Our customers coat small spinning parts on automatic lines and want a compact automatic air spray gun, without a handle, that sprays from about 100 mm. We have no such gun and need one designed for our own range.

1. Volume is 1,200 a year. Works cost is to stay under 150 euros, with no more than 10,000 euros for dies and moulds.
2. Guns stand side by side: at most 40 mm wide, 70 mm high and 100 mm long at any setting, tubes excluded. Mass is under 400 g.
3. It must clamp to the customers' 8 mm round rods, which cross the spray direction.
4. It must take their tubes: 8 mm for each of two spray airs, 6 mm for trigger air, 6 x 4 mm for paint. Each air has its own valve and regulator on their panel.
5. Paint flow is 80 mL/min and each spray air 80 L/min, all at up to 0.6 MPa. Trigger air is 0.3 to 0.5 MPa.
6. Paint must stop if trigger air is lost.
7. The spray is flat, and can be set upright or level by hand.
8. Paint flow is set by hand to a readable mark, and stays set under vibration.
9. Paints are solvent-borne, and thinners include ketones. No pocket over 0.1 mL may escape flushing. Some customers circulate paint, most do not.
10. The part that sprays must come off for cleaning within two minutes, with hand tools, leaving tubes and mounting in place. Refitted, it must aim within 5 mm of the old spot at 100 mm.
11. A gun makes about a million strokes a year. Worn seals must be replaceable in the plant, and a leaking paint seal must show outside.
12. We are a general machining firm with CNC lathes, mills and grinders. Outside suppliers offer castings, mouldings, sheet metal, springs, rubber, heat treatment, coatings and standard fittings.

The designer's answer:

**What the coating line does to the gun**

1. Paint and spray-air passages carry 0.6 MPa. The trigger must work at 0.3 MPa and survive 0.5 MPa. Somebody will also close the flow knob too hard, so I allow 0.3 N·m there.

**Leaving the tubes behind**

2. I split the gun into a core that sprays and a manifold block that holds the rod and tubes. A one-piece gun would need four tubes undone at each cleaning. Self-sealing couplings on each tube would save that, but the gun would still leave its rod and lose its aim.

3. All tubes enter at the rear. An 8 mm fitting stands out 20.8 mm, so one on each side would make 33 + 2 x 20.8 = 75 mm, against 40 allowed.

4. Five ports cross the flat joint: two airs, paint feed, paint return and trigger. Each has a 1.5 mm O-ring in a 1.25 mm deep pocket, squeezed 17%. The pockets are 0.2 mm smaller than the rings, so the rings stay with the core. Pressure parts the joint with at most 5 x 36.3 mm² x 0.6 MPa = 109 N, which one M5 bolt holds easily.

5. A 5 mm peg, 16.5 mm from the bolt, restores the aim. A standard M5 bolt can be 0.18 mm under size, so its hole is only 5.2 mm, countersunk to clear the fillet under the head. Clearances of 0.05 mm at the peg and 0.19 mm at the bolt allow 0.24/16.5 = 0.015 rad, or about 1.9 mm to either side at the work. From one extreme to the other that is 3.8 mm. A 5.5 mm hole would make it 6.1 mm, against 5 allowed.

6. The customers' panel already times each air, so the gun has only a paint valve. Spray air should start before the paint and stop after it.

**Opening against a spring, closing without air**

7. A spring pushes piston and needle shut with 37 N, rising to 50 N open. Paint pushes back with at most 7.1 mm² x 0.6 MPa = 4 N. That leaves 33 N to close the gun against seal friction when trigger air is lost.

8. The cylinder is 20 mm. At 0.3 MPa it gives π/4 x (20² − 3²) x 0.3 = 92 N. A 16 mm cylinder gives 58 N, which leaves only 8 N for seal friction. The 20 mm bore also admits a 13 mm socket for the seal cartridge.

9. The needle's 90 degree cone shuts a 0.8 mm orifice. At 80 mL/min paint leaves at 1,333 mm³/s / 0.50 mm² = 2.7 m/s. Full lift is 2.25 mm, which draws the needle's point clear of the orifice.

10. The knob's spindle limits that lift. Its 0.5 mm pitch and ten marks give 0.05 mm a mark, and an O-ring squeezed 20% resists vibration. Screwed home, the spindle holds the needle shut. At 0.3 N·m it pushes with about 300 N (friction 0.15), which puts 300/1.5 mm² = 200 MPa on the seat; the spring adds 25 MPa. The needle is hardened for this, but the nozzle's seat is not, and annealed 303 can yield from about 205 MPa.

**Keeping two airs and the paint apart**

11. Two 30 degree metal tapers, nozzle in body and air cap on nozzle, divide atomising air from fan air. They need no rubber, and they are too steep to jam when the cap is turned.

12. The cap has a 2.26 mm² ring gap and two 0.6 mm holes for atomising air, and two 1.1 mm horn jets that flatten the spray. A pin enters either of two notches 90 degrees apart. A hand-tight ring holds the cap against at most 0.6 x π/4 x 24² = 271 N.

13. The needle seals sit in a screw-in cartridge, changed whole. A packing nut would be cheaper to renew, but needs repeated adjustment over a million strokes. A PTFE ring wipes the needle and an O-ring behind it seals. Leakage reaches a hole in the body's side.

14. An open port ahead of the paint connector would hold 58 mm² x 2.8 mm = 0.16 mL, so a PTFE gasket fills it. In dead-end use a PTFE pin corks the return passage, pushed up by a slotted plug. The socket plug in the return port is drilled through 2 mm, since a closed one would hide a leak past the cork. For circulation the pin and the socket plug come out and a second gasket and connector go in.

**Metal and rubber**

15. Body and block are 6061-T6. The block holds about 25 cm³ of metal, so stainless would add 25 x 5.2 = 130 g and break the mass limit. The body is hard anodised, since the piston seal runs in it. The nozzle, cartridge, piston, spindle and plug are stainless 303, and the needle is 420.

16. Ketones attack FKM, so every O-ring size that meets paint is FFKM wherever it is used, and none can be mixed up. The piston, cartridge head and knob rings are FKM, which saves money.

17. Anodising insulates, and a part without earth could spark near solvent. An M4 screw in the block's front face therefore takes the plant's earth wire. Under the block, its head would add 4 mm to the gun's height. The anodiser masks the tapped holes of block and body, the dial's spindle thread, and these faces: under the wire's lug and the bolt head, between body and dial, the dial's spring seat, the cap's taper and shoulder, the ring's lip and the knob's countersink. Earth passes through bolt and body to nozzle, cap and ring. Through the dial it reaches the knob and, by way of spring and piston, the needle.

**Making 1,200 a year from bar**

18. I expect dies for body and block to exceed the tooling limit, and their bores would still need machining. Everything we make but the spring is cut from stock.

- Body: turn both ends, mill facets and joint face, drill. It needs straight passages and lead-ins for seals.
- Block: mill in six set-ups. The slanted 2 mm paint passages need a jig.
- Nozzle: turn, mill the hexagon and drill, cutting the seat last.
- Air cap: turn, mill the horns, drill the jets in a jig, anodise.
- Ring, dial, knob: turn, mill the details of dial and knob, anodise. Threads need reliefs.
- Needle: turn, mill the hexagon, harden, grind.
- Cartridge, piston, spindle, plug: turn, then mill flats or slot.
- Packing, gasket, stepped pin: turn from PTFE rod.
- Guide bush: turn and ream phosphor bronze.
- Spring: coil from 1.4 mm stainless wire.
- Bought: R1/8 tube fittings and socket plug, O-rings, screws, peg and grooved pin. We drill the socket plug through.

**Assembly order**

1. Fit peg, set screw, earth screw, gasket, connector, socket plug and air fittings to the block.
2. Screw the nozzle with its O-ring into the body. Add the cap with its pin, and the ring.
3. Load the cartridge with seals, packing and bush, and screw it in from the rear.
4. Lock the needle into the piston. Insert them, then the spring.
5. Build spindle, O-ring and knob into the dial. Fit the dial with the knob unscrewed, to spare the seat.
6. Start the slotted plug and drop in the stepped pin.
7. Press in the face O-rings, lower the core and tighten the bolt. Then tighten the plug and test for leaks.

**Check against the brief**

- Cost: not costed. Bar stock and standard fittings serve it, but ten of the 13 O-rings are costly FFKM. An average of 15 euros each would use up the whole 150, so quotes and machining times must be added up before release. No dies or moulds are needed.
- Size: met. It is 33.2 mm wide over the air fittings, 61 mm high, and 90.1 mm long with the knob fully out.
- Mass: estimated at 300 to 330 g, to be weighed.
- Rod and tubes: met, with an 8.2 mm cross hole, a set screw and matching fittings.
- Flows and pressures: to be tested. At 12 L/min per mm² and bar absolute, atomising air passes 100 L/min at 0.2 MPa and fan air 90 L/min at 0.3 MPa, before losses.
- Trigger pressure: 92 N against 50 N at the lowest supply leaves 42 N for seal friction, which is to be measured.
- Paint stops without trigger air: not shown until that friction is known, also with dried paint on the needle. If it nears 33 N, the spring must be stronger.
- Flat spray, two positions: met mechanically; pattern to be tested.
- Flow setting: readable to 0.05 mm of lift, but whole turns must be counted from shut; vibration to be tested.
- Solvents: FFKM, PTFE, stainless, brass and anodised aluminium chosen; soak to be tested.
- Pockets: met only while the cork seals, which is to be tested. The corked inlet keeps about 0.02 mL, and up to 0.03 mL can creep round the gasket. A leak past the cork can still fill the return port, 0.16 mL or more.
- Dead end or circulation: met.
- Removal in two minutes: to be timed. It takes one bolt, with the plug reset on refitting.
- Aim: met by calculation, and still to be tested. With the thinnest standard bolt the worst shift is 3.8 mm, which leaves 1.2 mm for the holes' tolerances. A bolt hole 0.1 mm over size would take 0.8 mm of that.
- Life at a million strokes a year: to be tested for seals, needle seat and spring. Replacement: met. Visible leakage: met. Paint passing the needle seals shows at the body's side, and paint passing the nozzle's O-ring shows at the air cap. A leak past the cork drips out at the rear, through the drilled socket plug.

The first four points stay open; the last four are trade-offs I accept:

- The paint ports leave 1.3 mm of wall below their threads. Tighten fittings to 4 N·m; I estimate yielding from about 6.5 N·m. Sample blocks must confirm that, or the wall must be thickened.
- The earth relies on small bare faces, so continuity from the gun's metal parts to the plant's earth must be checked at every installation, and each time the core is refitted, since its bolt carries the earth.
- If the slotted plug is left slack, paint runs out through the drilled socket plug. The cleaning instructions must cover this, and customers must be asked whether that is enough or the plug needs a safeguard.
- The closed knob loads the needle seat. The nozzle needs strain-hardened bar of a stated yield strength, or a wider seat.
- A worn needle seal costs a whole cartridge.
- Nothing seals the retaining ring, so a little fan air may escape.
- Most guns carry a return passage that they never use.
- The cap's small holes start on a slope, and the needle takes many set-ups.

design.py (build123d, millimetres) builds the pieces and their assembly, and ends with product, the parts list, where each made piece names the folder of its shop programs. Its other words: bodies: what moves as one, the first standing still; joins: how the copies of a body hold; joints: a tree, each at 0 in the pose drawn; after: joints that move first; holds_by: the pair that keeps a setting, or hand, or load; stops: copies that meet at the end of a range; springs: their two ends; order: each copy with the way it comes from, and how far; show: about six seconds of the product at work; stands: false if it is held, hung or bolted down; mounted: what a wall, door or bench holds; comes_out: pulls right out; yearly: how many are made in a year; spec: the ratings, loads, sizes and flows of such a product; turn: leaves its place by turning. Part 1 of 2:

FILE: design.py
"""Automatic air spray gun: a core unit (nozzle, needle, piston, dial) bolted onto a manifold block."""
from collections import namedtuple
from math import cos, hypot, radians, sin, tan

from build123d import *

Thread = namedtuple("Thread", "d pitch start end")
Groove = namedtuple("Groove", "start width root")
Drilling = namedtuple("Drilling", "at along d depth point", defaults=[118])
REAR, FRONT, UP, DOWN, FAR = (1, 0, 0), (-1, 0, 0), (0, 0, 1), (0, 0, -1), (0, 1, 0)
SIDES = (-1, 1)


def slope(degrees):
    return tan(radians(degrees))


def profile(*points, bore=False):
    """A turned outline as (x, diameter) from front to rear; a third number chamfers that corner."""
    beyond = 999 if bore else 0
    chain, out = [(points[0][0], beyond), *points, (points[-1][0], beyond)], []
    for before, (x, d, *chamfer), after in zip(chain, chain[1:], chain[2:]):
        for other in (before, after) if chamfer else ():
            share = chamfer[0] / hypot(other[0] - x, (other[1] - d) / 2)
            out.append((x + (other[0] - x) * share, d + (other[1] - d) * share))
        out += [] if chamfer else [(x, d)]
    return out


def minor(thread):
    return thread.d - thread.pitch


def end_of(groove):
    return groove.start + groove.width


# ---- Places along the gun's axis, from the body's front shoulder
WIDTH, BLOCK_H = 33, 28
HALF = WIDTH / 2
AXIS_Z = BLOCK_H + HALF
TIP_X, RING_X, BODY_L, KNOB_END = -19, -16, 39.5, 65.5
LEDGE_X, CARTRIDGE_X, CYLINDER_X, PISTON_X = 17.2, 18.2, 33.3, 38.5
STROKE, LEAD = 2.25, 0.5  # the needle's full lift, and its change for one turn of the knob
TAPER, LEAD_IN = slope(30), slope(20)  # both sealing tapers, too steep to lock; the ramp that an O-ring enters by
SEAT_ROOM = 0.8  # left ahead of what moves with a seat, for tolerances of 0.6 in all and for bedding in
THREAD_PLAY, COAT_ROOM = 0.08, 0.07  # male threads are cut under size by their play, and at the body by both halves' coats as well

# ---- Joint face between body and block
AIR_X, AIR_Y, PAINT_X, PAINT_Y, BOLT_X, TRIGGER_X = 8.5, 7.5, 17, 4, 25, 33.5
RISER_D, TRIGGER_D, SEAL_POCKET_D, SEAL_POCKET_H = 3.5, 2, 6.8, 1.25  # the pockets grip their O-rings by 0.2
AIR_PORTS = [(AIR_X, s * AIR_Y) for s in SIDES]  # atomising air, fan air
PAINT_PORTS = [(PAINT_X, s * PAINT_Y) for s in SIDES]  # feed, return
FACE_PORTS = [*AIR_PORTS, *PAINT_PORTS, (TRIGGER_X, 0)]
PEG_D, PEG_L, PEG_SUNK = 5, 8, 5  # ISO 2338 dowel

# ---- Body
BODY_D, SHOULDER_D, FLANGE_D = 42, 30.5, 32
FRONT_CONE_X, REAR_CONE_X = (BODY_D - SHOULDER_D) / 2, BODY_L - (BODY_D - FLANGE_D) / 2 / slope(30)
TOP_FLAT, FACET_ANGLE = 19, 30
FACET_Z = HALF - (HALF - TOP_FLAT / 2) / slope(FACET_ANGLE)
BODY_SIDE = [(HALF, -HALF), (HALF, FACET_Z), (TOP_FLAT / 2, HALF)]
BODY_SECTION = BODY_SIDE + [(-y, z) for y, z in reversed(BODY_SIDE)]
LEAK_X, LEAK_D = 22.5, 2.5
LEAK_HOLE = Drilling((LEAK_X, -HALF, 0), FAR, LEAK_D, 12.5)

# Its spigots, for hand-tight caps with 5 turns of thread
RIM_X, RIM_D, RIM_BORE, BODY_END = -11.5, 26, 24.2, 47
BODY_RELIEFS = [Groove(-2, 2, 26.4), Groove(BODY_L, 2, 22.4)]
RING_SPIGOT = Thread(28, 1, -7, BODY_RELIEFS[0].start)
DIAL_SPIGOT = Thread(24, 1, end_of(BODY_RELIEFS[1]), BODY_END)
BODY = profile((RIM_X, RIM_D, 0.2), (RING_SPIGOT.start, RIM_D), (RING_SPIGOT.start, RING_SPIGOT.d, 0.7), (0, RING_SPIGOT.d),
               (0, SHOULDER_D), (FRONT_CONE_X, BODY_D), (REAR_CONE_X, BODY_D), (BODY_L, FLANGE_D),
               (BODY_L, DIAL_SPIGOT.d), (BODY_END, DIAL_SPIGOT.d, 0.7))

# Its bores. The nozzle seats inside a low wall, which bears twice its 5 N m; the cylinder admits a standard 13 mm socket
WALL_X, WALL_D, TAPER_D, CHANNEL_X, CHAMBER_X, CHAMBER_D = -6, 19.2, 17.4, -4.5, -1, 15.8
PAINT_BORE, NOSE_BORE, CYLINDER_D, GLAND_POCKET_D, GLAND_POCKET_X = 7, 8.5, 20, 14.8, CYLINDER_X - 1.15
BODY_FRONT_BORE = profile((RIM_X, RIM_BORE, 0.2), (WALL_X, RIM_BORE), (WALL_X, TAPER_D),
                          (WALL_X + (TAPER_D - CHAMBER_D) / 2 / TAPER, CHAMBER_D), (CHAMBER_X, CHAMBER_D), bore=True)
BODY_REAR_BORE = [(GLAND_POCKET_X, GLAND_POCKET_D), (CYLINDER_X, GLAND_POCKET_D), (CYLINDER_X, CYLINDER_D),
                  (BODY_END - 1.5, CYLINDER_D), (BODY_END, CYLINDER_D + 1)]
NOZZLE_SEAT, NOZZLE_CORE = Thread(9, 0.75, CHAMBER_X, 8.6), Drilling((CHAMBER_X, 0, 0), REAR, 8.3, 10.8)
CARTRIDGE_SEAT, CARTRIDGE_CORE = Thread(11, 0.75, 23.2, GLAND_POCKET_X), Drilling((GLAND_POCKET_X, 0, 0), FRONT, 10.3, GLAND_POCKET_X - 21.6)
TAIL_RAMP_X, NOSE_RAMP_X, RAMP_H = 10.9, 20.5, 0.5  # where the lead-ins meet the two sealing bores
TAIL_RAMP = [(TAIL_RAMP_X - RAMP_H / LEAD_IN, PAINT_BORE + 2 * RAMP_H), (TAIL_RAMP_X, PAINT_BORE)]
NOSE_SEAT = [(LEDGE_X, NOSE_BORE), (NOSE_RAMP_X, NOSE_BORE), (NOSE_RAMP_X + RAMP_H / slope(30), NOSE_BORE + 2 * RAMP_H)]

# Its passages
WAY_D, ATOMISING_Y, FAN_Z, PIN_STEP_H, PIN_TIP_BORE, CYLINDER_LEAN = 2.5, -6.6, -7.8, 9, 2.5, radians(20)
AIR_WAYS = [Drilling(at, REAR, WAY_D, AIR_X + 1 - at[0]) for at in ((CHAMBER_X, ATOMISING_Y, 0), (CHANNEL_X, AIR_Y, FAN_Z))]
BODY_AIR_RISERS = [Drilling((*port, -HALF), UP, RISER_D, HALF + way.at[2] + 1.5) for port, way in zip(AIR_PORTS, AIR_WAYS)]
BODY_PAINT_RISERS = [Drilling((*port, -HALF), UP, RISER_D, PIN_STEP_H) for port in PAINT_PORTS]
PAINT_INLETS = [Drilling((*port, -HALF), UP, PIN_TIP_BORE, HALF) for port in PAINT_PORTS]
BODY_TRIGGER_RISER = Drilling((TRIGGER_X, 0, -HALF), (sin(CYLINDER_LEAN), 0, cos(CYLINDER_LEAN)), TRIGGER_D, 8.5)
PEG_SOCKET = Drilling((AIR_X, 0, -HALF), UP, PEG_D + 0.1, PEG_L - PEG_SUNK + 1)
BOLT_SEAT, BOLT_CORE = Thread(5, 0.8, 0, 8.5), Drilling((BOLT_X, 0, -HALF), UP, 4.2, 9.8, 180)

# ---- Nozzle, from its tip
ORIFICE_D, TIP_D = 0.8, 1.4
CONE_X, CONE_D = 5.4, 8.1

# Behind the cap
ORIFICE_L, THROAT_D, STEM_D, NOZZLE_L, TAIL_D = 1.6, 3.1, 4.2, 32.3, PAINT_BORE - 0.1
THROAT_X = ORIFICE_L + (THROAT_D - ORIFICE_D) / 2
SEAT = [(ORIFICE_L, ORIFICE_D), (THROAT_X, THROAT_D)]  # a 90 degree cone that matches the needle's
HEX_AF, HEX_D, HEX_X = 13, 15, 7.4  # for a 13 mm socket
BAFFLE_X, BAFFLE_D, TAPER_X, COLLAR_D = 11.7, 22.6, 12.5, 13
AIR_GROOVE, NOZZLE_RELIEF, TAIL_GROOVE = Groove(14.3, 1.5, 6), Groove(16.6, 1.5, 7.8), Groove(30.3, 1.3, 5.4)
NOZZLE_THREAD = Thread(*NOZZLE_SEAT[:2], end_of(NOZZLE_RELIEF), 26.4)
NOZZLE = profile((0, TIP_D), (1.3, TIP_D), (2.8, STEM_D), (CONE_X, STEM_D),
                 (CONE_X, CONE_D), (HEX_X, CONE_D + 2 * (HEX_X - CONE_X) * TAPER),
                 (HEX_X, HEX_D, 0.5), (BAFFLE_X, HEX_D), (BAFFLE_X, BAFFLE_D), (TAPER_X, BAFFLE_D),
                 *[(x, TAPER_D - 2 * (x + TIP_X - WALL_X) * TAPER) for x in (TAPER_X, AIR_GROOVE.start)],
                 (AIR_GROOVE.start, COLLAR_D), (NOZZLE_RELIEF.start, COLLAR_D), (NOZZLE_RELIEF.start, NOZZLE_THREAD.d),
                 (NOZZLE_THREAD.end, NOZZLE_THREAD.d, 0.5), (NOZZLE_THREAD.end, TAIL_D), (NOZZLE_L, TAIL_D, 0.3))
NOZZLE_BORES = [Drilling((NOZZLE_L, 0, 0), FRONT, 3.8, 14.3), Drilling((NOZZLE_L, 0, 0), FRONT, THROAT_D, NOZZLE_L - THROAT_X)]
ORIFICE = Drilling((0, 0, 0), REAR, ORIFICE_D, THROAT_X)
AIR_HOLES, AIR_HOLE_D, AIR_HOLE_R = 6, 1.3, 3.05
NOZZLE_AIR_HOLES = [Drilling((CONE_X, p.position.X, p.position.Y), REAR, AIR_HOLE_D, AIR_GROOVE.start + 0.4 - CONE_X)
                    for p in PolarLocations(AIR_HOLE_R, AIR_HOLES)]

# ---- Air cap, from the face round the nozzle's tip
CENTRE_D, NOSE_TOP_D, NOSE_D, NOSE_H, FACE_D, NECK_D, DOME_ANGLE = 2.2, 2.6, 5.2, 0.7, 8, 15.6, 30
HORN_X, KNEE_X, HORN_Y, HORN_TIP_D, HORN_TIP_W, HORN_DRAFT, HORN_FILLET = -3.3, -1, 3.5, 13.2, 3.8, 5, 0.8
JET_D, JET_ANGLE, JET_FACE_W, JET_X = 1.1, 30, 2, (HORN_X + KNEE_X) / 2
JET_Y = HORN_Y + (KNEE_X - JET_X) * slope(JET_ANGLE)
JETS = [Drilling((JET_X, s * JET_Y, 0), (sin(radians(JET_ANGLE)), s * cos(radians(JET_ANGLE)), 0), JET_D, 2.1) for s in SIDES]
FACE_HOLE_D, FACE_HOLE_Y = 0.6, 1.9
FACE_HOLES = [Drilling((0, s * FACE_HOLE_Y, 0), REAR, FACE_HOLE_D, 1.9, 180) for s in SIDES]

# Inside the ring
CAP_SHOULDER_X, CAP_SHOULDER_D, CAP_FLANGE_X, CAP_L, CAP_D = 4.5, 18.6, 6.4, BAFFLE_X - SEAT_ROOM, RIM_BORE - 0.2
RECESS_X, RECESS_D, FEED_D, FEED_Y = 6.2, 17, 1.8, 6.1
CAP_BACK = profile((CAP_SHOULDER_X, NECK_D), (CAP_SHOULDER_X, CAP_SHOULDER_D), (CAP_FLANGE_X, CAP_D), (CAP_L, CAP_D, 0.3))
DOME = [(0, NOSE_TOP_D), (NOSE_H, NOSE_D), (NOSE_H, FACE_D), (NOSE_H + (CAP_D + 2 - FACE_D) / 2 * slope(DOME_ANGLE), CAP_D + 2), (CAP_L, CAP_D + 2)]
HORN_BLANK = [(HORN_X, HORN_TIP_D), (HORN_X + 0.4, NECK_D), (CAP_SHOULDER_X, NECK_D)]
CAP_CHAMBER = Drilling((CAP_L, 0, 0), FRONT, 7.8, CAP_L - 2.6)
CAP_BORE = profile((CONE_X - (CONE_D - CAP_CHAMBER.d) / 2 / TAPER, CAP_CHAMBER.d), (RECESS_X, CONE_D + 2 * (RECESS_X - CONE_X) * TAPER),
                   (RECESS_X, RECESS_D), (CAP_L, RECESS_D, 0.3), bore=True)
HORN_FEEDS = [Drilling((RECESS_X, s * FEED_Y, 0), FRONT, FEED_D, 7.9) for s in SIDES]

# Its DIN 1473 grooved pin, midway along the rim and 1.5 d from both edges, and the body's notches for it
CAP_PIN_D, CAP_PIN_L, CAP_PIN_X, CAP_PIN_R = 1.5, 4, (CAP_FLANGE_X + CAP_L) / 2, 13.2
CAP_PIN_HOLE = Drilling((CAP_PIN_X, 0, -CAP_D / 2), UP, CAP_PIN_D, (CAP_D - RECESS_D) / 2 + 1)  # drilled H11: the pin's ridges, 1.6 across, are 0.1 tight
NOTCH_W, NOTCH_H = CAP_PIN_D + 0.3, TIP_X + CAP_PIN_X + CAP_PIN_D / 2 + SEAT_ROOM - RIM_X

# ---- Retaining ring, from its front face
RING_D, RING_FACE_D, RING_OPENING, RING_L, RING_ANGLE = 32.5, 18.4, 16, 14.4, 30
RING = profile((0, RING_FACE_D), ((RING_D - RING_FACE_D) / 2 * slope(RING_ANGLE), RING_D), (RING_L, RING_D, 0.3))

# Its inside
LIP_X, LIP_D, RING_RELIEF = CAP_SHOULDER_X + TIP_X - RING_X, 19, Groove(5.5, 2, 28.4)
RING_THREAD = Thread(*RING_SPIGOT[:2], end_of(RING_RELIEF), RING_L)
RING_BORE = profile((0, RING_OPENING, 0.3), (LIP_X, RING_OPENING), (LIP_X, LIP_D),
                    (LIP_X + (minor(RING_THREAD) - LIP_D) / 2 * slope(RING_ANGLE), minor(RING_THREAD)),
                    (RING_L, minor(RING_THREAD), 0.7), bore=True)

# ---- Needle, from the line on which it seats
NEEDLE_X = TIP_X + ORIFICE_L
POINT_L, POINT_D, POINT_ROOT_D = ORIFICE_L + 0.1, 0.6, 0.75  # its point meters the paint and, shut, stands just through the orifice
SEAT_D = 1.6  # its cone lies on the seat out to here: 200 MPa under the closed knob
GUIDE_D, STEP_D, STEP_X = 3, 2, 18.5
SHANK_D, NEEDLE_AF, NEEDLE_HEX_D, STUB_X = GUIDE_D - 0.04, 4, 4.6, PISTON_X - NEEDLE_X
NEEDLE_HEX_X, NEEDLE_RELIEF = STUB_X - 2, Groove(STUB_X, 1.3, 2.3)
NEEDLE_THREAD = Thread(3, 0.5, end_of(NEEDLE_RELIEF), STUB_X + 5.7)
NEEDLE_FRONT = [(-POINT_L, POINT_D), *[((d - ORIFICE_D) / 2, d) for d in (POINT_ROOT_D, SEAT_D)], (3, STEP_D),
                (STEP_X, STEP_D), (STEP_X + 1.5, SHANK_D), (NEEDLE_HEX_X, SHANK_D)]
NEEDLE = profile(*NEEDLE_FRONT, (NEEDLE_HEX_X, NEEDLE_HEX_D), (STUB_X, NEEDLE_HEX_D),
                 (STUB_X, NEEDLE_THREAD.d), (NEEDLE_THREAD.end, NEEDLE_THREAD.d, 0.4))

# ---- Cartridge, from its nose. It is changed whole, with its packing, O-rings and guide bush
GLAND_D, GLAND_L, PAINT_GLAND_X, BUSH_D, BUSH_L, CARTRIDGE_BORE_D = 5.5, 2, 2, 7, 3, 3.3
HEAD_D, HEAD_X = 16.6, CYLINDER_X - CARTRIDGE_X  # the head seats on the cylinder's floor, which locks the thread
CARTRIDGE_HEX_X, CARTRIDGE_L = HEAD_X + 0.8, HEAD_X + 4.2
CARTRIDGE_NOSE_D, NOSE_GROOVE = NOSE_BORE - 0.1, Groove(0.7, 1.3, 7)  # its O-ring seals the paint at any depth of the cartridge
CARTRIDGE_THREAD = Thread(*CARTRIDGE_SEAT[:2], 6.2, GLAND_POCKET_X - CARTRIDGE_X)  # the plain shank behind it backs the head's O-ring
CARTRIDGE = profile((0, CARTRIDGE_NOSE_D, 0.2), (CARTRIDGE_THREAD.start, CARTRIDGE_NOSE_D), (CARTRIDGE_THREAD.start, CARTRIDGE_THREAD.d, 0.5),
                    (HEAD_X, CARTRIDGE_THREAD.d), (HEAD_X, HEAD_D), (CARTRIDGE_HEX_X, HEAD_D), (CARTRIDGE_HEX_X, HEX_D), (CARTRIDGE_L, HEX_D, 0.5))
BUSH_X = CARTRIDGE_L - 2 - BUSH_L  # sunk, to leave room for the needle's hexagon
AIR_GLAND_X = BUSH_X - GLAND_L
PAINT_GLAND = profile((0, GLAND_D, 0.2), (PAINT_GLAND_X + GLAND_L, GLAND_D), bore=True)
AIR_GLAND = profile((AIR_GLAND_X, GLAND_D), (BUSH_X, GLAND_D, 0.2), (BUSH_X, BUSH_D), (CARTRIDGE_L, BUSH_D, 0.2), bore=True)
WEEP_HOLE = Drilling((5.3, -CARTRIDGE_NOSE_D / 2, 0), FAR, 1, 3.2)  # drains the room between the glands to the leak hole
# The packing wipes the needle ahead of the O-ring that seals it. Pressed in, its bore closes to the shank's size; the body's ledge keeps it from creeping out.
PACKING_D, PACKING_T, PACKING_GRIP, PACKING_BORE = 7.8, 0.7, 0.06, GUIDE_D + 0.03
PACKING = profile((-PACKING_T - 1, 4.6), (-PACKING_T, 6.4), (-PACKING_T, PACKING_D), (0, PACKING_D),
                  (0, GLAND_D + PACKING_GRIP), (PAINT_GLAND_X, GLAND_D + PACKING_GRIP, 0.2))
BUSH_GRIP = 0.03  # the bush's interference; its bore closes by nearly as much
BUSH, BUSH_BORE = profile((0, BUSH_D + BUSH_GRIP, 0.2), (BUSH_L, BUSH_D + BUSH_GRIP)), GUIDE_D + BUSH_GRIP

# ---- Piston, from its front face, and its spring
PISTON_D, PISTON_L, BOSS_D, BOSS_L, BOSS_AF, FLATS_X = CYLINDER_D - 0.2, 6.5, 8, 9.5, 7, 7
PISTON_GROOVE, SPRING_FLOOR, SPRING_POCKET_D = Groove(1.2, 3.15, 15.8), 2.3, 13.2
PISTON = profile((0, PISTON_D, 0.3), (PISTON_L, PISTON_D, 0.3), (PISTON_L, BOSS_D), (BOSS_L, BOSS_D, 0.3))
PISTON_THREAD, PISTON_CORE = Thread(*NEEDLE_THREAD[:2], 0, 6.5), Drilling((0, 0, 0), REAR, minor(NEEDLE_THREAD), 7.5)
# The spring presses with 37 N shut and 50 N open; trigger air of 0.3 MPa gives 92 N.
SPRING_D, SPRING_WIRE, SPRING_COILS, SPRING_FREE, SPRING_L = 12.8, 1.4, 4, 19.5, 13
SPRING_X = PISTON_X + SPRING_FLOOR

# ---- Dial, from its front face
FLANGE_L, GRIP_X, GRIP_END, GRIP_D = 1.3, 3.3, 12, 29
FLUTES, FLUTE_D, FLUTE_DEPTH, FLUTE_X = 12, 6.35, 0.8, 6.5
FLUTE_R = (GRIP_D + FLUTE_D) / 2 - FLUTE_DEPTH

# Its scale (0.05 mm of lift a tick), its neck inside the knob, and its bores
SCALE_X, SCALE_D, TICKS, TICK_W, TICK_DEPTH, TICK_R = 17, 21, 10, 1.2, 0.3, 7.6
KNOB_BORE, DIAL_L, FRICTION_GROOVE = 10, 22.2, Groove(20.4, 1.3, 8.4)
DIAL_RELIEF, DIAL_SEAT_X, VENT_R = Groove(8, 2, 24.4), SPRING_X + SPRING_L - BODY_L, 11.4
DIAL_FLOOR = end_of(DIAL_RELIEF)
DIAL_THREAD, SPINDLE_SEAT = Thread(*DIAL_SPIGOT[:2], 0, DIAL_RELIEF.start), Thread(6, LEAD, DIAL_SEAT_X, DIAL_L)
DIAL = profile((0, FLANGE_D, 0.2), (FLANGE_L, FLANGE_D), (GRIP_X, GRIP_D), (GRIP_END, GRIP_D),
               (GRIP_END + (GRIP_D - SCALE_D) / 2 * slope(30), SCALE_D), (SCALE_X, SCALE_D),
               (SCALE_X, KNOB_BORE - 0.1), (DIAL_L, KNOB_BORE - 0.1, 0.2))
DIAL_BORE = profile((0, minor(DIAL_THREAD), 0.7), (DIAL_FLOOR, minor(DIAL_THREAD)),
                    (DIAL_FLOOR, SPRING_POCKET_D, 0.3), (DIAL_SEAT_X, SPRING_POCKET_D), bore=True)

VENT = Drilling((SCALE_X, 0, -VENT_R), FRONT, 1.5, SCALE_X - DIAL_FLOOR + 0.3, 180)  # lets the spring's room breathe

# ---- Knob, from its front face
KNOB_D, KNOB_X = 15, BODY_L + SCALE_X + SEAT_ROOM
KNOB_L = KNOB_END - KNOB_X
KNOB = profile((0, KNOB_D, 0.2), (KNOB_L, KNOB_D, 0.3))

# Its inside and end face, and the stop spindle
KNOB_FLOOR, DRIVE_H, DRIVE_AF, DRIVE_D, DRIVE_SLOT_L = DIAL_L - SCALE_X, 1.4, 4.5, 5.4, 7.8
KNOB_HOLE_D, SINK_D, INDEX_R = 4, 6.8, 6  # countersunk for an ISO 10642 M3 head
KNOB_CUP = profile((0, KNOB_BORE, 0.2), (KNOB_FLOOR, KNOB_BORE), bore=True)

INDEX_DOT = Drilling((KNOB_L, 0, -INDEX_R), FRONT, 1, 0.2)
SPINDLE_X = PISTON_X + BOSS_L  # screwed home, it touches the piston
SPINDLE_L, SPINDLE_AF, SPINDLE_FLATS_L = KNOB_X + KNOB_FLOOR + DRIVE_H - SPINDLE_X, DRIVE_AF - 0.05, DRIVE_H + 0.2
STOP_D, STOP_L = 9, BODY_L + DIAL_SEAT_X - STROKE - SPINDLE_X  # unscrewed, its collar meets the dial
SPINDLE_RELIEF = Groove(STOP_L, 1.3, 5.2)
SPINDLE_THREAD = Thread(*SPINDLE_SEAT[:2], end_of(SPINDLE_RELIEF), SPINDLE_L - DRIVE_H - 0.5)
SPINDLE = profile((0, STOP_D, 0.5), (STOP_L, STOP_D, 0.4), (STOP_L, SPINDLE_THREAD.d),
                  (SPINDLE_THREAD.end - 0.3, SPINDLE_THREAD.d), (SPINDLE_THREAD.end, DRIVE_D), (SPINDLE_L, DRIVE_D))
SPINDLE_TAP, SPINDLE_SINK_D = Thread(3, 0.5, SPINDLE_L - 7.3, SPINDLE_L), 3.8
SPINDLE_CORE = Drilling((SPINDLE_L, 0, 0), FRONT, minor(SPINDLE_TAP), 8.3)

# ---- Manifold block; x as for the body, z from its underside
BLOCK_FRONT, BLOCK_REAR, TOP_BEVEL, FOOT_BEVEL, END_BEVEL = 2.5, 38.5, 3, 2, 0.5
BLOCK_SIDE = [(HALF - FOOT_BEVEL, 0), (HALF, FOOT_BEVEL), (HALF, BLOCK_H - TOP_BEVEL), (HALF - TOP_BEVEL, BLOCK_H)]
BLOCK_SECTION = BLOCK_SIDE + [(-y, z) for y, z in reversed(BLOCK_SIDE)]
MOUNT_X, MOUNT_Z, ROD_D, KEYWAY_W, KEYWAY_H = 9, 8, 8, 3, 2.5
MOUNT_D = ROD_D + 0.2  # for an 8 mm mounting rod
MOUNT_HOLE = Drilling((MOUNT_X, -HALF, MOUNT_Z), FAR, MOUNT_D, WIDTH + 0.5, 180)
PORT_Y, AIR_Z, PAINT_Z, AIR_FITTING_D = 9.7, 21, 6.2, 13.8

# Its ports and passages
TRIGGER_Z, TRIGGER_LEAN, PAINT_MEET_Z, PORT_DEPTH = 13.5, 15, 13.8, 8.8
PIPE, PIPE_ENGAGED = Thread(9.728, 0.907, 0, 7.4), 6  # Rp1/8 of ISO 7-1, for R1/8 taper fittings with sealant, tightened to 4 N m
PORT_PLACES = [(s * PORT_Y, z) for z in (AIR_Z, PAINT_Z) for s in SIDES] + [(0, TRIGGER_Z)]
PORTS = [Drilling((BLOCK_REAR, y, z), FRONT, 8.6, PORT_DEPTH, 180) for y, z in PORT_PLACES]
ATOMISING_PORT, FAN_PORT, FEED_PORT, RETURN_PORT, TRIGGER_PORT = PORTS
PORT_FLOOR = BLOCK_REAR - PORT_DEPTH
AIR_GALLERIES = [Drilling(port.at, FRONT, 5, BLOCK_REAR - AIR_X + 2) for port in (ATOMISING_PORT, FAN_PORT)]
PAINT_WELLS = [port._replace(d=6.8, point=118) for port in (FEED_PORT, RETURN_PORT)]  # each gallery starts square to this cone, clear of the gasket
GALLERY_Y, GALLERY_Z = PORT_Y - 1.1, PAINT_Z + 1.9  # off centre, so that the slanted drill clears the port's mouth
PAINT_RUNS = [(Vector(PORT_FLOOR, s * GALLERY_Y, GALLERY_Z), Vector(PAINT_X, s * PAINT_Y, PAINT_MEET_Z)) for s in SIDES]
PAINT_GALLERIES = [Drilling(tuple(a), tuple((b - a).normalized()), 2, (b - a).length) for a, b in PAINT_RUNS]
BLOCK_TRIGGER_RISER = Drilling((TRIGGER_X, 0, BLOCK_H), (-sin(radians(TRIGGER_LEAN)), 0, -cos(radians(TRIGGER_LEAN))), TRIGGER_D, 12)
BLOCK_RISERS = [Drilling((*port, BLOCK_H), DOWN, RISER_D, BLOCK_H - z + 1.5)
                for ports, z in ((AIR_PORTS, AIR_Z), (PAINT_PORTS, PAINT_MEET_Z)) for port in ports]
PEG_HOLE = Drilling((AIR_X, 0, BLOCK_H), DOWN, PEG_D - 0.02, PEG_SUNK + 1.5)
BOLT_HOLE, BOLT_SINK = Drilling((BOLT_X, 0, 0), UP, 5.2, BLOCK_H + 0.5), Drilling((BOLT_X, 0, 0), UP, 9, 5.3, 180)  # a close hole, which keeps the aim
BOLT_EASE = Drilling((BOLT_X, 0, 0), UP, 6, BOLT_SINK.depth, 90)  # clears the fillet under the bolt's head
SET_SCREW_Y, SET_SCREW_L, ROD_UNDERSIDE = -9, 4, MOUNT_Z + MOUNT_D / 2 - ROD_D  # the screw presses the rod to the top of its hole
SET_SCREW_SEAT, SET_SCREW_CORE = Thread(4, 0.7, 0, 6), Drilling((MOUNT_X, SET_SCREW_Y, 0), UP, 3.3, MOUNT_Z)
EARTH_AT = (BLOCK_FRONT, 0, 16)  # the earth wire's lug goes under this screw's head, on bare metal
EARTH_SEAT, EARTH_CORE = Thread(4, 0.7, 0, 8.5), Drilling(EARTH_AT, REAR, 3.3, 10.5)
PLUG_AT = (*PAINT_PORTS[1], 0)
PLUG_SINK, PLUG_BORE = Drilling(PLUG_AT, UP, 7.4, 1.9, 180), Drilling(PLUG_AT, UP, 4, 13.2)
PLUG_SEAT, PLUG_CORE = Thread(6, 0.5, PLUG_SINK.depth, 8), Drilling(PLUG_AT, UP, 5.5, 8.8, 140)
PLUG_RAMP_Z, PLUG_RAMP_L = 9.9, 1.1  # the O-ring's lead-in ends at this height

# ---- Slotted plug and stepped pin, each from its lower end, and the port gasket
# The plug's head seats and locks. It pushes the pin's tip into the reamed return inlet like a cork, with about 30 N; the pin's shoulder stays clear.
PLUG_HEAD_D, PLUG_HEAD_L, PLUG_L, SLOT_W, SLOT_H = PLUG_SINK.d - 0.2, 1.7, 12, 1.2, 1
PLUG_Z = PLUG_SINK.depth - PLUG_HEAD_L
PLUG_RELIEF, PLUG_GROOVE = Groove(PLUG_HEAD_L, 1.3, 5.2), Groove(10, 1.3, 2.4)
PLUG_THREAD, PLUG_LAND_D = Thread(*PLUG_SEAT[:2], end_of(PLUG_RELIEF), 7.3), PLUG_BORE.d - 0.1
PLUG = profile((0, PLUG_HEAD_D, 0.3), (PLUG_HEAD_L, PLUG_HEAD_D), (PLUG_HEAD_L, PLUG_THREAD.d), (PLUG_THREAD.end, PLUG_THREAD.d, 0.3),
               (PLUG_THREAD.end, PLUG_LAND_D), (PLUG_L, PLUG_LAND_D, 0.2))
PIN_Z, PIN_D, PIN_TIP_D, PIN_TIP_L = PLUG_Z + PLUG_L, RISER_D - 0.2, PIN_TIP_BORE + 0.03, 4.5
PIN_SHOULDER = BLOCK_H + PIN_STEP_H - 0.6 - PIN_Z
PIN = profile((0, PIN_D, 0.2), (PIN_SHOULDER, PIN_D), (PIN_SHOULDER, PIN_TIP_D), (PIN_SHOULDER + PIN_TIP_L, PIN_TIP_D, 0.3))
# The connector's taper thread stops and seals it. The gasket fills the port ahead of it, and gives into its own countersinks.
GASKET_D, GASKET_BORE, GASKET_L = FEED_PORT.d - 0.2, 5.4, PORT_DEPTH - PIPE_ENGAGED
GASKET_SINK = (PAINT_WELLS[0].d - GASKET_BORE) / 2
GASKET = [(0, GASKET_D), (GASKET_L, GASKET_D)]
GASKET_INSIDE = profile((0, GASKET_BORE, GASKET_SINK), (GASKET_L, GASKET_BORE, GASKET_SINK), bore=True)

ON_BASE = (Align.CENTER, Align.CENTER, Align.MIN)


def turned(outline, mode=Mode.ADD):
    """Revolves an outline about the x axis."""
    with BuildSketch() as section:
        Polygon((outline[0][0], 0), (outline[-1][0], 0), *[(x, d / 2) for x, d in reversed(outline)], align=None)
    revolve(section.sketch, Axis.X, mode=mode)


def bored(d, start, end):
    turned([(start, d), (end, d)], Mode.SUBTRACT)


def sleeve_cut(start, end, inner, outer=50):
    """Takes a ring away: a groove, or a channel in a face."""
    with BuildSketch(Plane.YZ.offset(start)) as ring:
        Circle(outer / 2)
        Circle(inner / 2, mode=Mode.SUBTRACT)
    extrude(ring.sketch, end - start, mode=Mode.SUBTRACT)


def grooved(*grooves):
    for start, width, root in grooves:
        sleeve_cut(start, start + width, root)


def drilled(*holes):
    for at, along, d, depth, point in holes:
        with Locations(Plane(at, z_dir=along).offset(-0.6)):
            Cylinder(d / 2, depth + 0.6, align=ON_BASE, mode=Mode.SUBTRACT)
        if point < 180:
            with Locations(Plane(at, z_dir=along).offset(depth)):
                Cone(d / 2, 0, d / 2 / slope(point / 2), align=ON_BASE, mode=Mode.SUBTRACT)


def tapped(hole, thread):
    drilled(hole, hole._replace(d=thread.d, depth=thread.end, point=180))


def flats(start, end, across, count=6):
    """Mills a hexagon, or two flats, on a turned step."""
    with BuildSketch(Plane.YZ.offset(start)) as waste:
        Circle(across)
        if count == 6:
            RegularPolygon(across / 2, 6, major_radius=False, mode=Mode.SUBTRACT)
        else:
            Rectangle(2.5 * across, across, mode=Mode.SUBTRACT)
    extrude(waste.sketch, end - start, mode=Mode.SUBTRACT)


def make_body():
    with BuildPart() as body:
        turned(BODY)
        with BuildSketch(Plane.YZ.offset(RIM_X)):
            Polygon(*BODY_SECTION, align=None)
        extrude(amount=BODY_END - RIM_X, mode=Mode.INTERSECT)
        grooved(*BODY_RELIEFS)
        turned(BODY_FRONT_BORE, Mode.SUBTRACT)
        turned(BODY_REAR_BORE, Mode.SUBTRACT)
        sleeve_cut(WALL_X, CHANNEL_X, WALL_D, RIM_BORE)  # fan air channel
        bored(PAINT_BORE, CHAMBER_X, LEDGE_X)
        turned(TAIL_RAMP, Mode.SUBTRACT)
        turned(NOSE_SEAT, Mode.SUBTRACT)
        drilled(NOZZLE_CORE, CARTRIDGE_CORE)
        for seat in (NOZZLE_SEAT, CARTRIDGE_SEAT):
            bored(seat.d, seat.start, seat.end)
        with BuildSketch(Plane.YZ.offset(RIM_X)):  # two notches for the cap's pin: upright or level fan
            with PolarLocations((RIM_D + RIM_BORE) / 4, 2, start_angle=180, angular_range=180):
                Rectangle(2, NOTCH_W)
        extrude(amount=NOTCH_H, mode=Mode.SUBTRACT)
        with BuildSketch(Plane.XY.offset(-HALF)):
            with Locations(*FACE_PORTS):
                Circle(SEAL_POCKET_D / 2)
        extrude(amount=SEAL_POCKET_H, mode=Mode.SUBTRACT)
        drilled(*AIR_WAYS, *BODY_AIR_RISERS, *BODY_PAINT_RISERS, *PAINT_INLETS, BODY_TRIGGER_RISER, PEG_SOCKET, LEAK_HOLE)
        tapped(BOLT_CORE, BOLT_SEAT)
    return body.part


def make_nozzle():
    with BuildPart() as nozzle:
        turned(NOZZLE)
        grooved(AIR_GROOVE, NOZZLE_RELIEF, TAIL_GROOVE)
        flats(HEX_X, BAFFLE_X, HEX_AF)
        drilled(*NOZZLE_BORES, ORIFICE, *NOZZLE_AIR_HOLES)
        turned(SEAT, Mode.SUBTRACT)
    return nozzle.part


def make_air_cap():
    with BuildPart() as cap:
        with BuildSketch(Plane.XZ):  # both horns as one tapered bar
            root = HORN_TIP_W / 2 + (CAP_SHOULDER_X - HORN_X) * slope(HORN_DRAFT)
            Polygon((HORN_X, HORN_TIP_W / 2), (HORN_X, -HORN_TIP_W / 2), (CAP_SHOULDER_X, -root), (CAP_SHOULDER_X, root), align=None)
        extrude(amount=NECK_D / 2 + 1, both=True)
        for x in (HORN_X, KNEE_X, CAP_SHOULDER_X):  # the gap between them, with bevelled edges
            y, z = HORN_Y + max(KNEE_X - x, 0) * slope(JET_ANGLE), JET_FACE_W / 2
            side = [(y + 3, -z - 3), (y, -z), (y, z), (y + 3, z + 3)]
            with BuildSketch(Plane.YZ.offset(x)):
                Polygon(*side, *[(-a, -b) for a, b in side], align=None)
        loft(ruled=True, mode=Mode.SUBTRACT)
        turned(DOME)
        flanks = cap.faces().filter_by(GeomType.PLANE).filter_by(lambda f: abs(f.normal_at().Z) > 0.99)
        fillet([f.edges().sort_by(Axis.X)[-1] for f in flanks], HORN_FILLET)
        turned([*HORN_BLANK, *CAP_BACK[1:]], Mode.INTERSECT)
        turned(CAP_BORE, Mode.SUBTRACT)
        bored(CENTRE_D, 0, RECESS_X)
        drilled(CAP_CHAMBER, *HORN_FEEDS, *JETS, *FACE_HOLES, CAP_PIN_HOLE)
    return cap.part


def make_retaining_ring():
    with BuildPart() as ring:
        turned(RING)
        turned(RING_BORE, Mode.SUBTRACT)
        bored(RING_RELIEF.root, RING_RELIEF.start, RING_THREAD.start)
        bored(RING_THREAD.d, RING_THREAD.start, RING_L)
    return ring.part


def make_needle():
    with BuildPart() as needle:
        turned(NEEDLE)
        grooved(NEEDLE_RELIEF)
        flats(NEEDLE_HEX_X, STUB_X, NEEDLE_AF)
    return needle.part

def make_cartridge():
    with BuildPart() as cartridge:
        turned(CARTRIDGE)
        grooved(NOSE_GROOVE)
        flats(CARTRIDGE_HEX_X, CARTRIDGE_L, HEX_AF)
        bored(CARTRIDGE_BORE_D, 0, CARTRIDGE_L)
        turned(PAINT_GLAND, Mode.SUBTRACT)
        turned(AIR_GLAND, Mode.SUBTRACT)
        drilled(WEEP_HOLE)
    return cartridge.part


def make_sleeve(outline, bore):
    with BuildPart() as sleeve:
        turned(outline)
        bored(bore, outline[0][0], outline[-1][0])
    return sleeve.part


def make_packing():
    return make_sleeve(PACKING, PACKING_BORE)


def make_guide_bush():
    return make_sleeve(BUSH, BUSH_BORE)

def make_gasket():
    with BuildPart() as gasket:
        turned(GASKET)
        turned(GASKET_INSIDE, Mode.SUBTRACT)
    return gasket.part


def make_piston():
    with BuildPart() as piston:
        turned(PISTON)
        grooved(PISTON_GROOVE)
        sleeve_cut(SPRING_FLOOR, PISTON_L, BOSS_D, SPRING_POCKET_D)
        flats(FLATS_X, BOSS_L, BOSS_AF, 2)
        drilled(PISTON_CORE)
        bored(PISTON_THREAD.d, 0, PISTON_THREAD.end)
    return piston.part


def make_spring():
    with BuildPart() as spring:
        with BuildSketch():
            Circle(SPRING_D / 2)
            Circle(SPRING_D / 2 - SPRING_WIRE, mode=Mode.SUBTRACT)
        extrude(amount=SPRING_L)
    return spring.part


def make_dial():
    with BuildPart() as dial:
        turned(DIAL)
        grooved(FRICTION_GROOVE)
        with Locations(Plane.YZ.offset(FLUTE_X)), PolarLocations(FLUTE_R, FLUTES):
            Sphere(FLUTE_D / 2, mode=Mode.SUBTRACT)
            Cylinder(FLUTE_D / 2, GRIP_END, align=ON_BASE, mode=Mode.SUBTRACT)
        with BuildSketch(Plane.YZ.offset(SCALE_X)):
            with PolarLocations(TICK_R + 1.5, TICKS, start_angle=90):
                SlotCenterToCenter(3, TICK_W)
        extrude(amount=-TICK_DEPTH, mode=Mode.SUBTRACT)
        turned(DIAL_BORE, Mode.SUBTRACT)
        bored(DIAL_THREAD.d, 0, DIAL_THREAD.end)
        bored(DIAL_RELIEF.root, DIAL_RELIEF.start, DIAL_FLOOR)
        bored(SPINDLE_SEAT.d, DIAL_SEAT_X, DIAL_L)
        drilled(VENT)
    return dial.part


def make_spindle():
    with BuildPart() as spindle:
        turned(SPINDLE)
        grooved(SPINDLE_RELIEF)
        flats(SPINDLE_L - SPINDLE_FLATS_L, SPINDLE_L, SPINDLE_AF, 2)
        drilled(SPINDLE_CORE)
        bored(SPINDLE_TAP.d, SPINDLE_TAP.start, SPINDLE_L)
        turned([(SPINDLE_L - (SPINDLE_SINK_D - SPINDLE_CORE.d) / 2, SPINDLE_CORE.d), (SPINDLE_L, SPINDLE_SINK_D)], Mode.SUBTRACT)
    return spindle.part


def make_knob():
    with BuildPart() as knob:
        turned(KNOB)
        turned(KNOB_CUP, Mode.SUBTRACT)
        with BuildSketch(Plane.YZ.offset(KNOB_FLOOR)):
            SlotOverall(DRIVE_SLOT_L, DRIVE_AF)
        extrude(amount=DRIVE_H, mode=Mode.SUBTRACT)
        with Locations(Plane.YZ.offset(KNOB_L)):
            CounterSinkHole(KNOB_HOLE_D / 2, SINK_D / 2, counter_sink_angle=90)
        drilled(INDEX_DOT)
    return knob.part


def make_block():
    with BuildPart() as block:
        with BuildSketch(Plane.YZ.offset(BLOCK_FRONT)):
            Polygon(*BLOCK_SECTION, align=None)
        extrude(amount=BLOCK_REAR - BLOCK_FRONT)
        ends = block.edges().group_by(Axis.X)
        chamfer(ends[0] + ends[-1], END_BEVEL)
        with BuildSketch():
            with Locations(*[(MOUNT_X, s * HALF) for s in SIDES]):
                Rectangle(KEYWAY_W, 2 * KEYWAY_H)
        extrude(amount=BLOCK_H, mode=Mode.SUBTRACT)
        drilled(MOUNT_HOLE)
        tapped(SET_SCREW_CORE, SET_SCREW_SEAT)
        tapped(EARTH_CORE, EARTH_SEAT)
        for port in PORTS:
            tapped(port, PIPE)
        tapped(PLUG_CORE, PLUG_SEAT)
        drilled(*AIR_GALLERIES, *PAINT_WELLS, *PAINT_GALLERIES, *BLOCK_RISERS, BLOCK_TRIGGER_RISER, PEG_HOLE, BOLT_HOLE, BOLT_SINK, BOLT_EASE, PLUG_SINK, PLUG_BORE)
        with Locations(Pos(PLUG_AT) * Pos(Z=PLUG_RAMP_Z - PLUG_RAMP_L)):
            Cone(PLUG_BORE.d / 2 + PLUG_RAMP_L * LEAD_IN, PLUG_BORE.d / 2, PLUG_RAMP_L, align=ON_BASE, mode=Mode.SUBTRACT)
    return block.part


def make_slotted_plug():
    with BuildPart() as plug:
        turned(PLUG)
        grooved(PLUG_RELIEF, PLUG_GROOVE)
        Box(2 * SLOT_H, 2 * PLUG_HEAD_D, SLOT_W, mode=Mode.SUBTRACT)
    return plug.part


def make_stepped_pin():
    with BuildPart() as pin:
        turned(PIN)
    return pin.part


# ---- Bought parts. The fittings start from the block's rear face.
def hex_socket(plane, across, depth):
    with BuildSketch(plane) as socket:
        RegularPolygon(across / 2, 6, major_radius=False)
    extrude(socket.sketch, -depth, mode=Mode.SUBTRACT)


def make_push_in(tube, d, neck, shell, length, key):
    # Shell, grip ring, seal and release sleeve as one piece, its taper thread parallel
    with BuildPart() as fitting:
        turned(profile((-PIPE_ENGAGED, PIPE.d, 0.6), (neck, PIPE.d), (neck, d, min(1, (d - PIPE.d) / 4)), (length, d, 0.2)))
        grooved(Groove(shell, 1.3, tube + 2))  # under the release sleeve
        bored(tube, 3, length)
        hex_socket(Plane.YZ.offset(3), key, 3 + PIPE_ENGAGED)
    return fitting.part


def make_paint_connector():
    # Nipple and union nut as one piece, its taper thread parallel
    with BuildPart() as connector:
        turned(profile((-PIPE_ENGAGED, PIPE.d, 0.6), (6.2, PIPE.d), (6.7, 11.5), (10.9, 11.5), (11.4, 9.9), (12.3, 9.9), (12.8, 9), (13.3, 9),
                       (13.3, 11.8), (13.9, 13.6), (17.9, 13.6), (18.4, 12), (18.9, 13.6), (22.9, 13.6), (23.5, 11.8), (23.5, 7.4), (28, 7.4, 0.2)))
        flats(6.2, 11.4, 10)
        flats(13.3, 23.5, 12)  # union nut
        bored(4, -PIPE_ENGAGED, 28)
        bored(6, 16, 28)  # for a 6 x 4 tube
    return connector.part


def make_socket_plug():
    # Its taper thread is drawn parallel
    with BuildPart() as plug:
        turned(profile((-PIPE_ENGAGED, PIPE.d, 0.6), (2, PIPE.d, 0.6)))
        hex_socket(Plane.YZ.offset(2), 5, 4)
        bored(2, -PIPE_ENGAGED, 0)  # drilled through, so that a leak past the cork shows
    return plug.part


def make_screw(d, length, key, head=()):
    """head: its outline as (z, diameter); none for a set screw."""
    outline = profile((-length, d, 0.1 * d), *(head or [(0, d)]))
    with BuildPart() as screw:
        with BuildSketch(Plane.XZ):
            Polygon((0, -length), *[(across / 2, z) for z, across in outline], (0, outline[-1][0]), align=None)
        revolve(axis=Axis.Z)
        hex_socket(Plane.XY.offset(outline[-1][0]), key, 0.55 * d)
    return screw.part


def make_dowel(d, length):
    # The grooved pin is drawn plain, as it sits in its hole
    with BuildPart() as dowel:
        Cylinder(d / 2, length, align=ON_BASE)
        chamfer(dowel.edges().filter_by(GeomType.CIRCLE), d / 10)
    return dowel.part


# Bore and cord. A size that meets paint anywhere is FFKM in all its places, so that none can be mixed up
PAINT_RINGS = {"Face O-ring": (4, 1.5), "Nozzle O-ring": (5.5, 1), "Nose O-ring": (7, 1), "Needle O-ring": (3, 1.5), "Plug O-ring": (2.5, 1)}
O_RINGS = {**PAINT_RINGS, "Cartridge O-ring": (11, 1.5), "Piston O-ring": (15.8, 2.4), "Knob O-ring": (8.5, 1)}


def make_o_ring(name):
    bore, cord = O_RINGS[name]
    with BuildPart() as ring:
        Torus((bore + cord) / 2, cord / 2)
    return ring.part


def on_axis(x):
    return Pos(x, 0, AXIS_Z)


def middle(groove):
    return groove.start + groove.width / 2


TO_REAR, UPRIGHT, FLIPPED = Rot(0, 90, 0), Rot(0, -90, 0), Rot(180, 0, 0)

if __name__ == "__main__":
    face_ring, needle_ring = make_o_ring("Face O-ring"), make_o_ring("Needle O-ring")
    air_fitting, trigger_fitting = make_push_in(8, AIR_FITTING_D, 1.5, 17.5, 20.8, 5), make_push_in(6, 10, 4, 14, 17, 4)
    assembly = Compound(children=[
        Location() * make_block(),  # Block-1
        on_axis(0) * make_body(),  # Body-1
        on_axis(TIP_X) * make_nozzle(),  # Nozzle-1
        on_axis(TIP_X + middle(TAIL_GROOVE)) * TO_REAR * make_o_ring("Nozzle O-ring"),  # Nozzle O-ring-1
        on_axis(TIP_X) * make_air_cap(),  # Air cap-1
        Pos(TIP_X + CAP_PIN_X, 0, AXIS_Z - CAP_PIN_R) * make_dowel(CAP_PIN_D, CAP_PIN_L),  # Cap pin-1
        on_axis(RING_X) * make_retaining_ring(),  # Retaining ring-1
        on_axis(CARTRIDGE_X) * make_packing(),  # Packing-1
        on_axis(CARTRIDGE_X) * make_cartridge(),  # Cartridge-1
        on_axis(CARTRIDGE_X + middle(NOSE_GROOVE)) * TO_REAR * make_o_ring("Nose O-ring"),  # Nose O-ring-1
        *[on_axis(CARTRIDGE_X + x + GLAND_L / 2) * TO_REAR * needle_ring for x in (PAINT_GLAND_X, AIR_GLAND_X)],  # Needle O-ring
        on_axis(CARTRIDGE_X + BUSH_X) * make_guide_bush(),  # Guide bush-1
        on_axis((GLAND_POCKET_X + CYLINDER_X) / 2) * TO_REAR * make_o_ring("Cartridge O-ring"),  # Cartridge O-ring-1
        on_axis(NEEDLE_X) * make_needle(),  # Needle-1
        on_axis(PISTON_X) * make_piston(),  # Piston-1
        on_axis(PISTON_X + middle(PISTON_GROOVE)) * TO_REAR * make_o_ring("Piston O-ring"),  # Piston O-ring-1
        on_axis(SPRING_X) * TO_REAR * make_spring(),  # Spring-1
        on_axis(BODY_L) * make_dial(),  # Dial-1
        on_axis(SPINDLE_X) * make_spindle(),  # Spindle-1
        on_axis(BODY_L + middle(FRICTION_GROOVE)) * TO_REAR * make_o_ring("Knob O-ring"),  # Knob O-ring-1
        on_axis(KNOB_X) * make_knob(),  # Knob-1
        on_axis(KNOB_END - 0.04) * TO_REAR * make_screw(3, 8, 2, [(-1.86, 3), (0, 6.72)]),  # Knob screw-1
        *[Pos(x, y, BLOCK_H + SEAL_POCKET_H / 2) * face_ring for x, y in FACE_PORTS],  # Face O-ring
        Pos(AIR_X, 0, BLOCK_H - PEG_SUNK) * make_dowel(PEG_D, PEG_L),  # Peg-1
        Pos(BOLT_X, 0, BOLT_SINK.depth) * FLIPPED * make_screw(5, 30, 4, [(0, 5), (0, 8.5), (5, 8.5, 0.4)]),  # Bolt-1
        Pos(MOUNT_X, SET_SCREW_Y, ROD_UNDERSIDE - SET_SCREW_L) * FLIPPED * make_screw(SET_SCREW_SEAT.d, SET_SCREW_L, 2),  # Set screw-1
        Pos(EARTH_AT) * TO_REAR * FLIPPED * make_screw(EARTH_SEAT.d, 8, 3, [(0, 4), (0, 7), (4, 7, 0.3)]),  # Earth screw-1
        Pos(*PAINT_PORTS[1], PIN_Z) * UPRIGHT * make_stepped_pin(),  # Stepped pin-1
        Pos(*PAINT_PORTS[1], PLUG_Z) * UPRIGHT * make_slotted_plug(),  # Slotted plug-1
        Pos(*PAINT_PORTS[1], PLUG_Z + middle(PLUG_GROOVE)) * make_o_ring("Plug O-ring"),  # Plug O-ring-1
        *[Pos(port.at) * air_fitting for port in (ATOMISING_PORT, FAN_PORT)],  # Air fitting
        Pos(PORT_FLOOR, -PORT_Y, PAINT_Z) * make_gasket(),  # Gasket-1
        Pos(FEED_PORT.at) * make_paint_connector(),  # Paint connector-1
        Pos(RETURN_PORT.at) * make_socket_plug(),  # Socket plug-1
        Pos(TRIGGER_PORT.at) * trigger_fitting,  # Trigger fitting-1
    ])


def thread(t, male):
    return {"male": male, "d": t.d, "pitch": t.pitch, "from": [t.start, 0, 0], "to": [t.end, 0, 0]}


def made(name, material, finish, *threads):
    return {name: {"folder": name.lower().replace(" ", "_"), "material": material, "finish": finish, **({"threads": list(threads)} if threads else {})}}


def fitting(name, finish, material):
    return {"bought": name, "finish": finish, "material": material, "threads": [thread(PIPE._replace(start=-PIPE_ENGAGED, end=1), True)]}


def put(*copies, way, travel):
    return {"put": list(copies), "from": list(way), "travel": travel}


def group(name, first, *steps):
    return {"group": name, "steps": [{"put": [first]}, *steps]}


ALUMINIUM, STAINLESS = "aluminium 6061-T6", "stainless steel 303"
CAP_LIFT = 2.5  # takes the cap's pin out of its notch, to turn the fan
OPEN, SLACKENED, RING_OFF = 360 * STROKE / LEAD, 360 * CAP_LIFT / RING_THREAD.pitch, 360 * 6
product = {
    "name": "Automatic air spray gun",
    "yearly": 1200,

    "pieces": {
        **made("Block", ALUMINIUM, "#121212 anodised aluminium",
               {"male": False, "d": PLUG_SEAT.d, "pitch": PLUG_SEAT.pitch, "from": [*PAINT_PORTS[1], PLUG_SEAT.start], "to": [*PAINT_PORTS[1], PLUG_SEAT.end]}),
        **made("Body", ALUMINIUM, "#6c6c6a hard anodised aluminium", thread(RING_SPIGOT, True), thread(DIAL_SPIGOT, True), thread(NOZZLE_SEAT, False), thread(CARTRIDGE_SEAT, False)),
        **made("Nozzle", STAINLESS, "stainless steel", thread(NOZZLE_THREAD, True)),
        **made("Air cap", ALUMINIUM, "#55585c anodised aluminium"),
        **made("Retaining ring", ALUMINIUM, "#b4a49c polished aluminium", thread(RING_THREAD, False)),  # polished, then anodised
        **made("Packing", "PTFE", "white plastic"),
        **made("Cartridge", STAINLESS, "stainless steel", thread(CARTRIDGE_THREAD, True)),
        **made("Guide bush", "phosphor bronze", "bronze"),
        **made("Needle", "stainless steel 420", "stainless steel", thread(NEEDLE_THREAD, True)),
        **made("Piston", STAINLESS, "stainless steel", thread(PISTON_THREAD, False)),
        **made("Spring", "stainless steel 304", "stainless steel"),
        **made("Dial", ALUMINIUM, "#0a32a0 anodised aluminium", thread(DIAL_THREAD, False), thread(SPINDLE_SEAT, False)),
        **made("Spindle", STAINLESS, "stainless steel", thread(SPINDLE_THREAD, True), thread(SPINDLE_TAP, False)),
        **made("Knob", ALUMINIUM, "#121212 anodised aluminium"),
        **made("Stepped pin", "PTFE", "white plastic"),
        **made("Slotted plug", STAINLESS, "stainless steel", thread(PLUG_THREAD, True)),
        **made("Gasket", "PTFE", "white plastic"),
        **{name: {"bought": f"ORING {bore}x{cord}", "material": "rubber FFKM" if name in PAINT_RINGS else "rubber FKM"} for name, (bore, cord) in O_RINGS.items()},
        **{name: {"bought": size, "material": "stainless steel 304", "finish": "stainless steel"} for name, size in {
            "Cap pin": f"grooved pin DIN 1473 {CAP_PIN_D}x{CAP_PIN_L}", "Peg": f"ISO2338 {PEG_D}x{PEG_L}", "Bolt": "ISO4762 M5x30",
            "Set screw": f"ISO4026 M{SET_SCREW_SEAT.d}x{SET_SCREW_L}", "Knob screw": "ISO10642 M3x8",
            "Earth screw": "ISO4762 M4x8"}.items()},
        "Air fitting": fitting("push-in fitting, 8 mm tube, R1/8 taper thread with sealant, inner hex, 10 bar", "#d6bf3a brass", "brass C360"),
        "Trigger fitting": fitting("push-in fitting, 6 mm tube, R1/8 taper thread with sealant, inner hex, 10 bar", "#d6bf3a brass", "brass C360"),
        "Paint connector": fitting("tube connector with union nut, 6 x 4 tube, R1/8 taper thread with sealant, 10 bar", "#d6bf3a brass", "brass C360"),
        "Socket plug": fitting("hex socket pipe plug DIN 906, R1/8 taper thread with sealant, drilled through 2 mm", "stainless steel", "stainless steel 304"),
    },
    "bodies": {"frame": ["Block-1"], "needle": ["Needle-1", "Piston-1", "Piston O-ring-1"], "knob": ["Spindle-1", "Knob-1", "Knob screw-1"],
               "ring": ["Retaining ring-1"], "cap": ["Air cap-1", "Cap pin-1"]},
    "joins": [["Cap pin-1", "Air cap-1", "press"], ["Peg-1", "Block-1", "press"], ["Guide bush-1", "Cartridge-1", "press"], ["Packing-1", "Cartridge-1", "press"],
              ["Needle-1", "Piston-1", "glue"], ["Knob screw-1", "Spindle-1", "glue"]],  # screwed, and locked with threadlocker
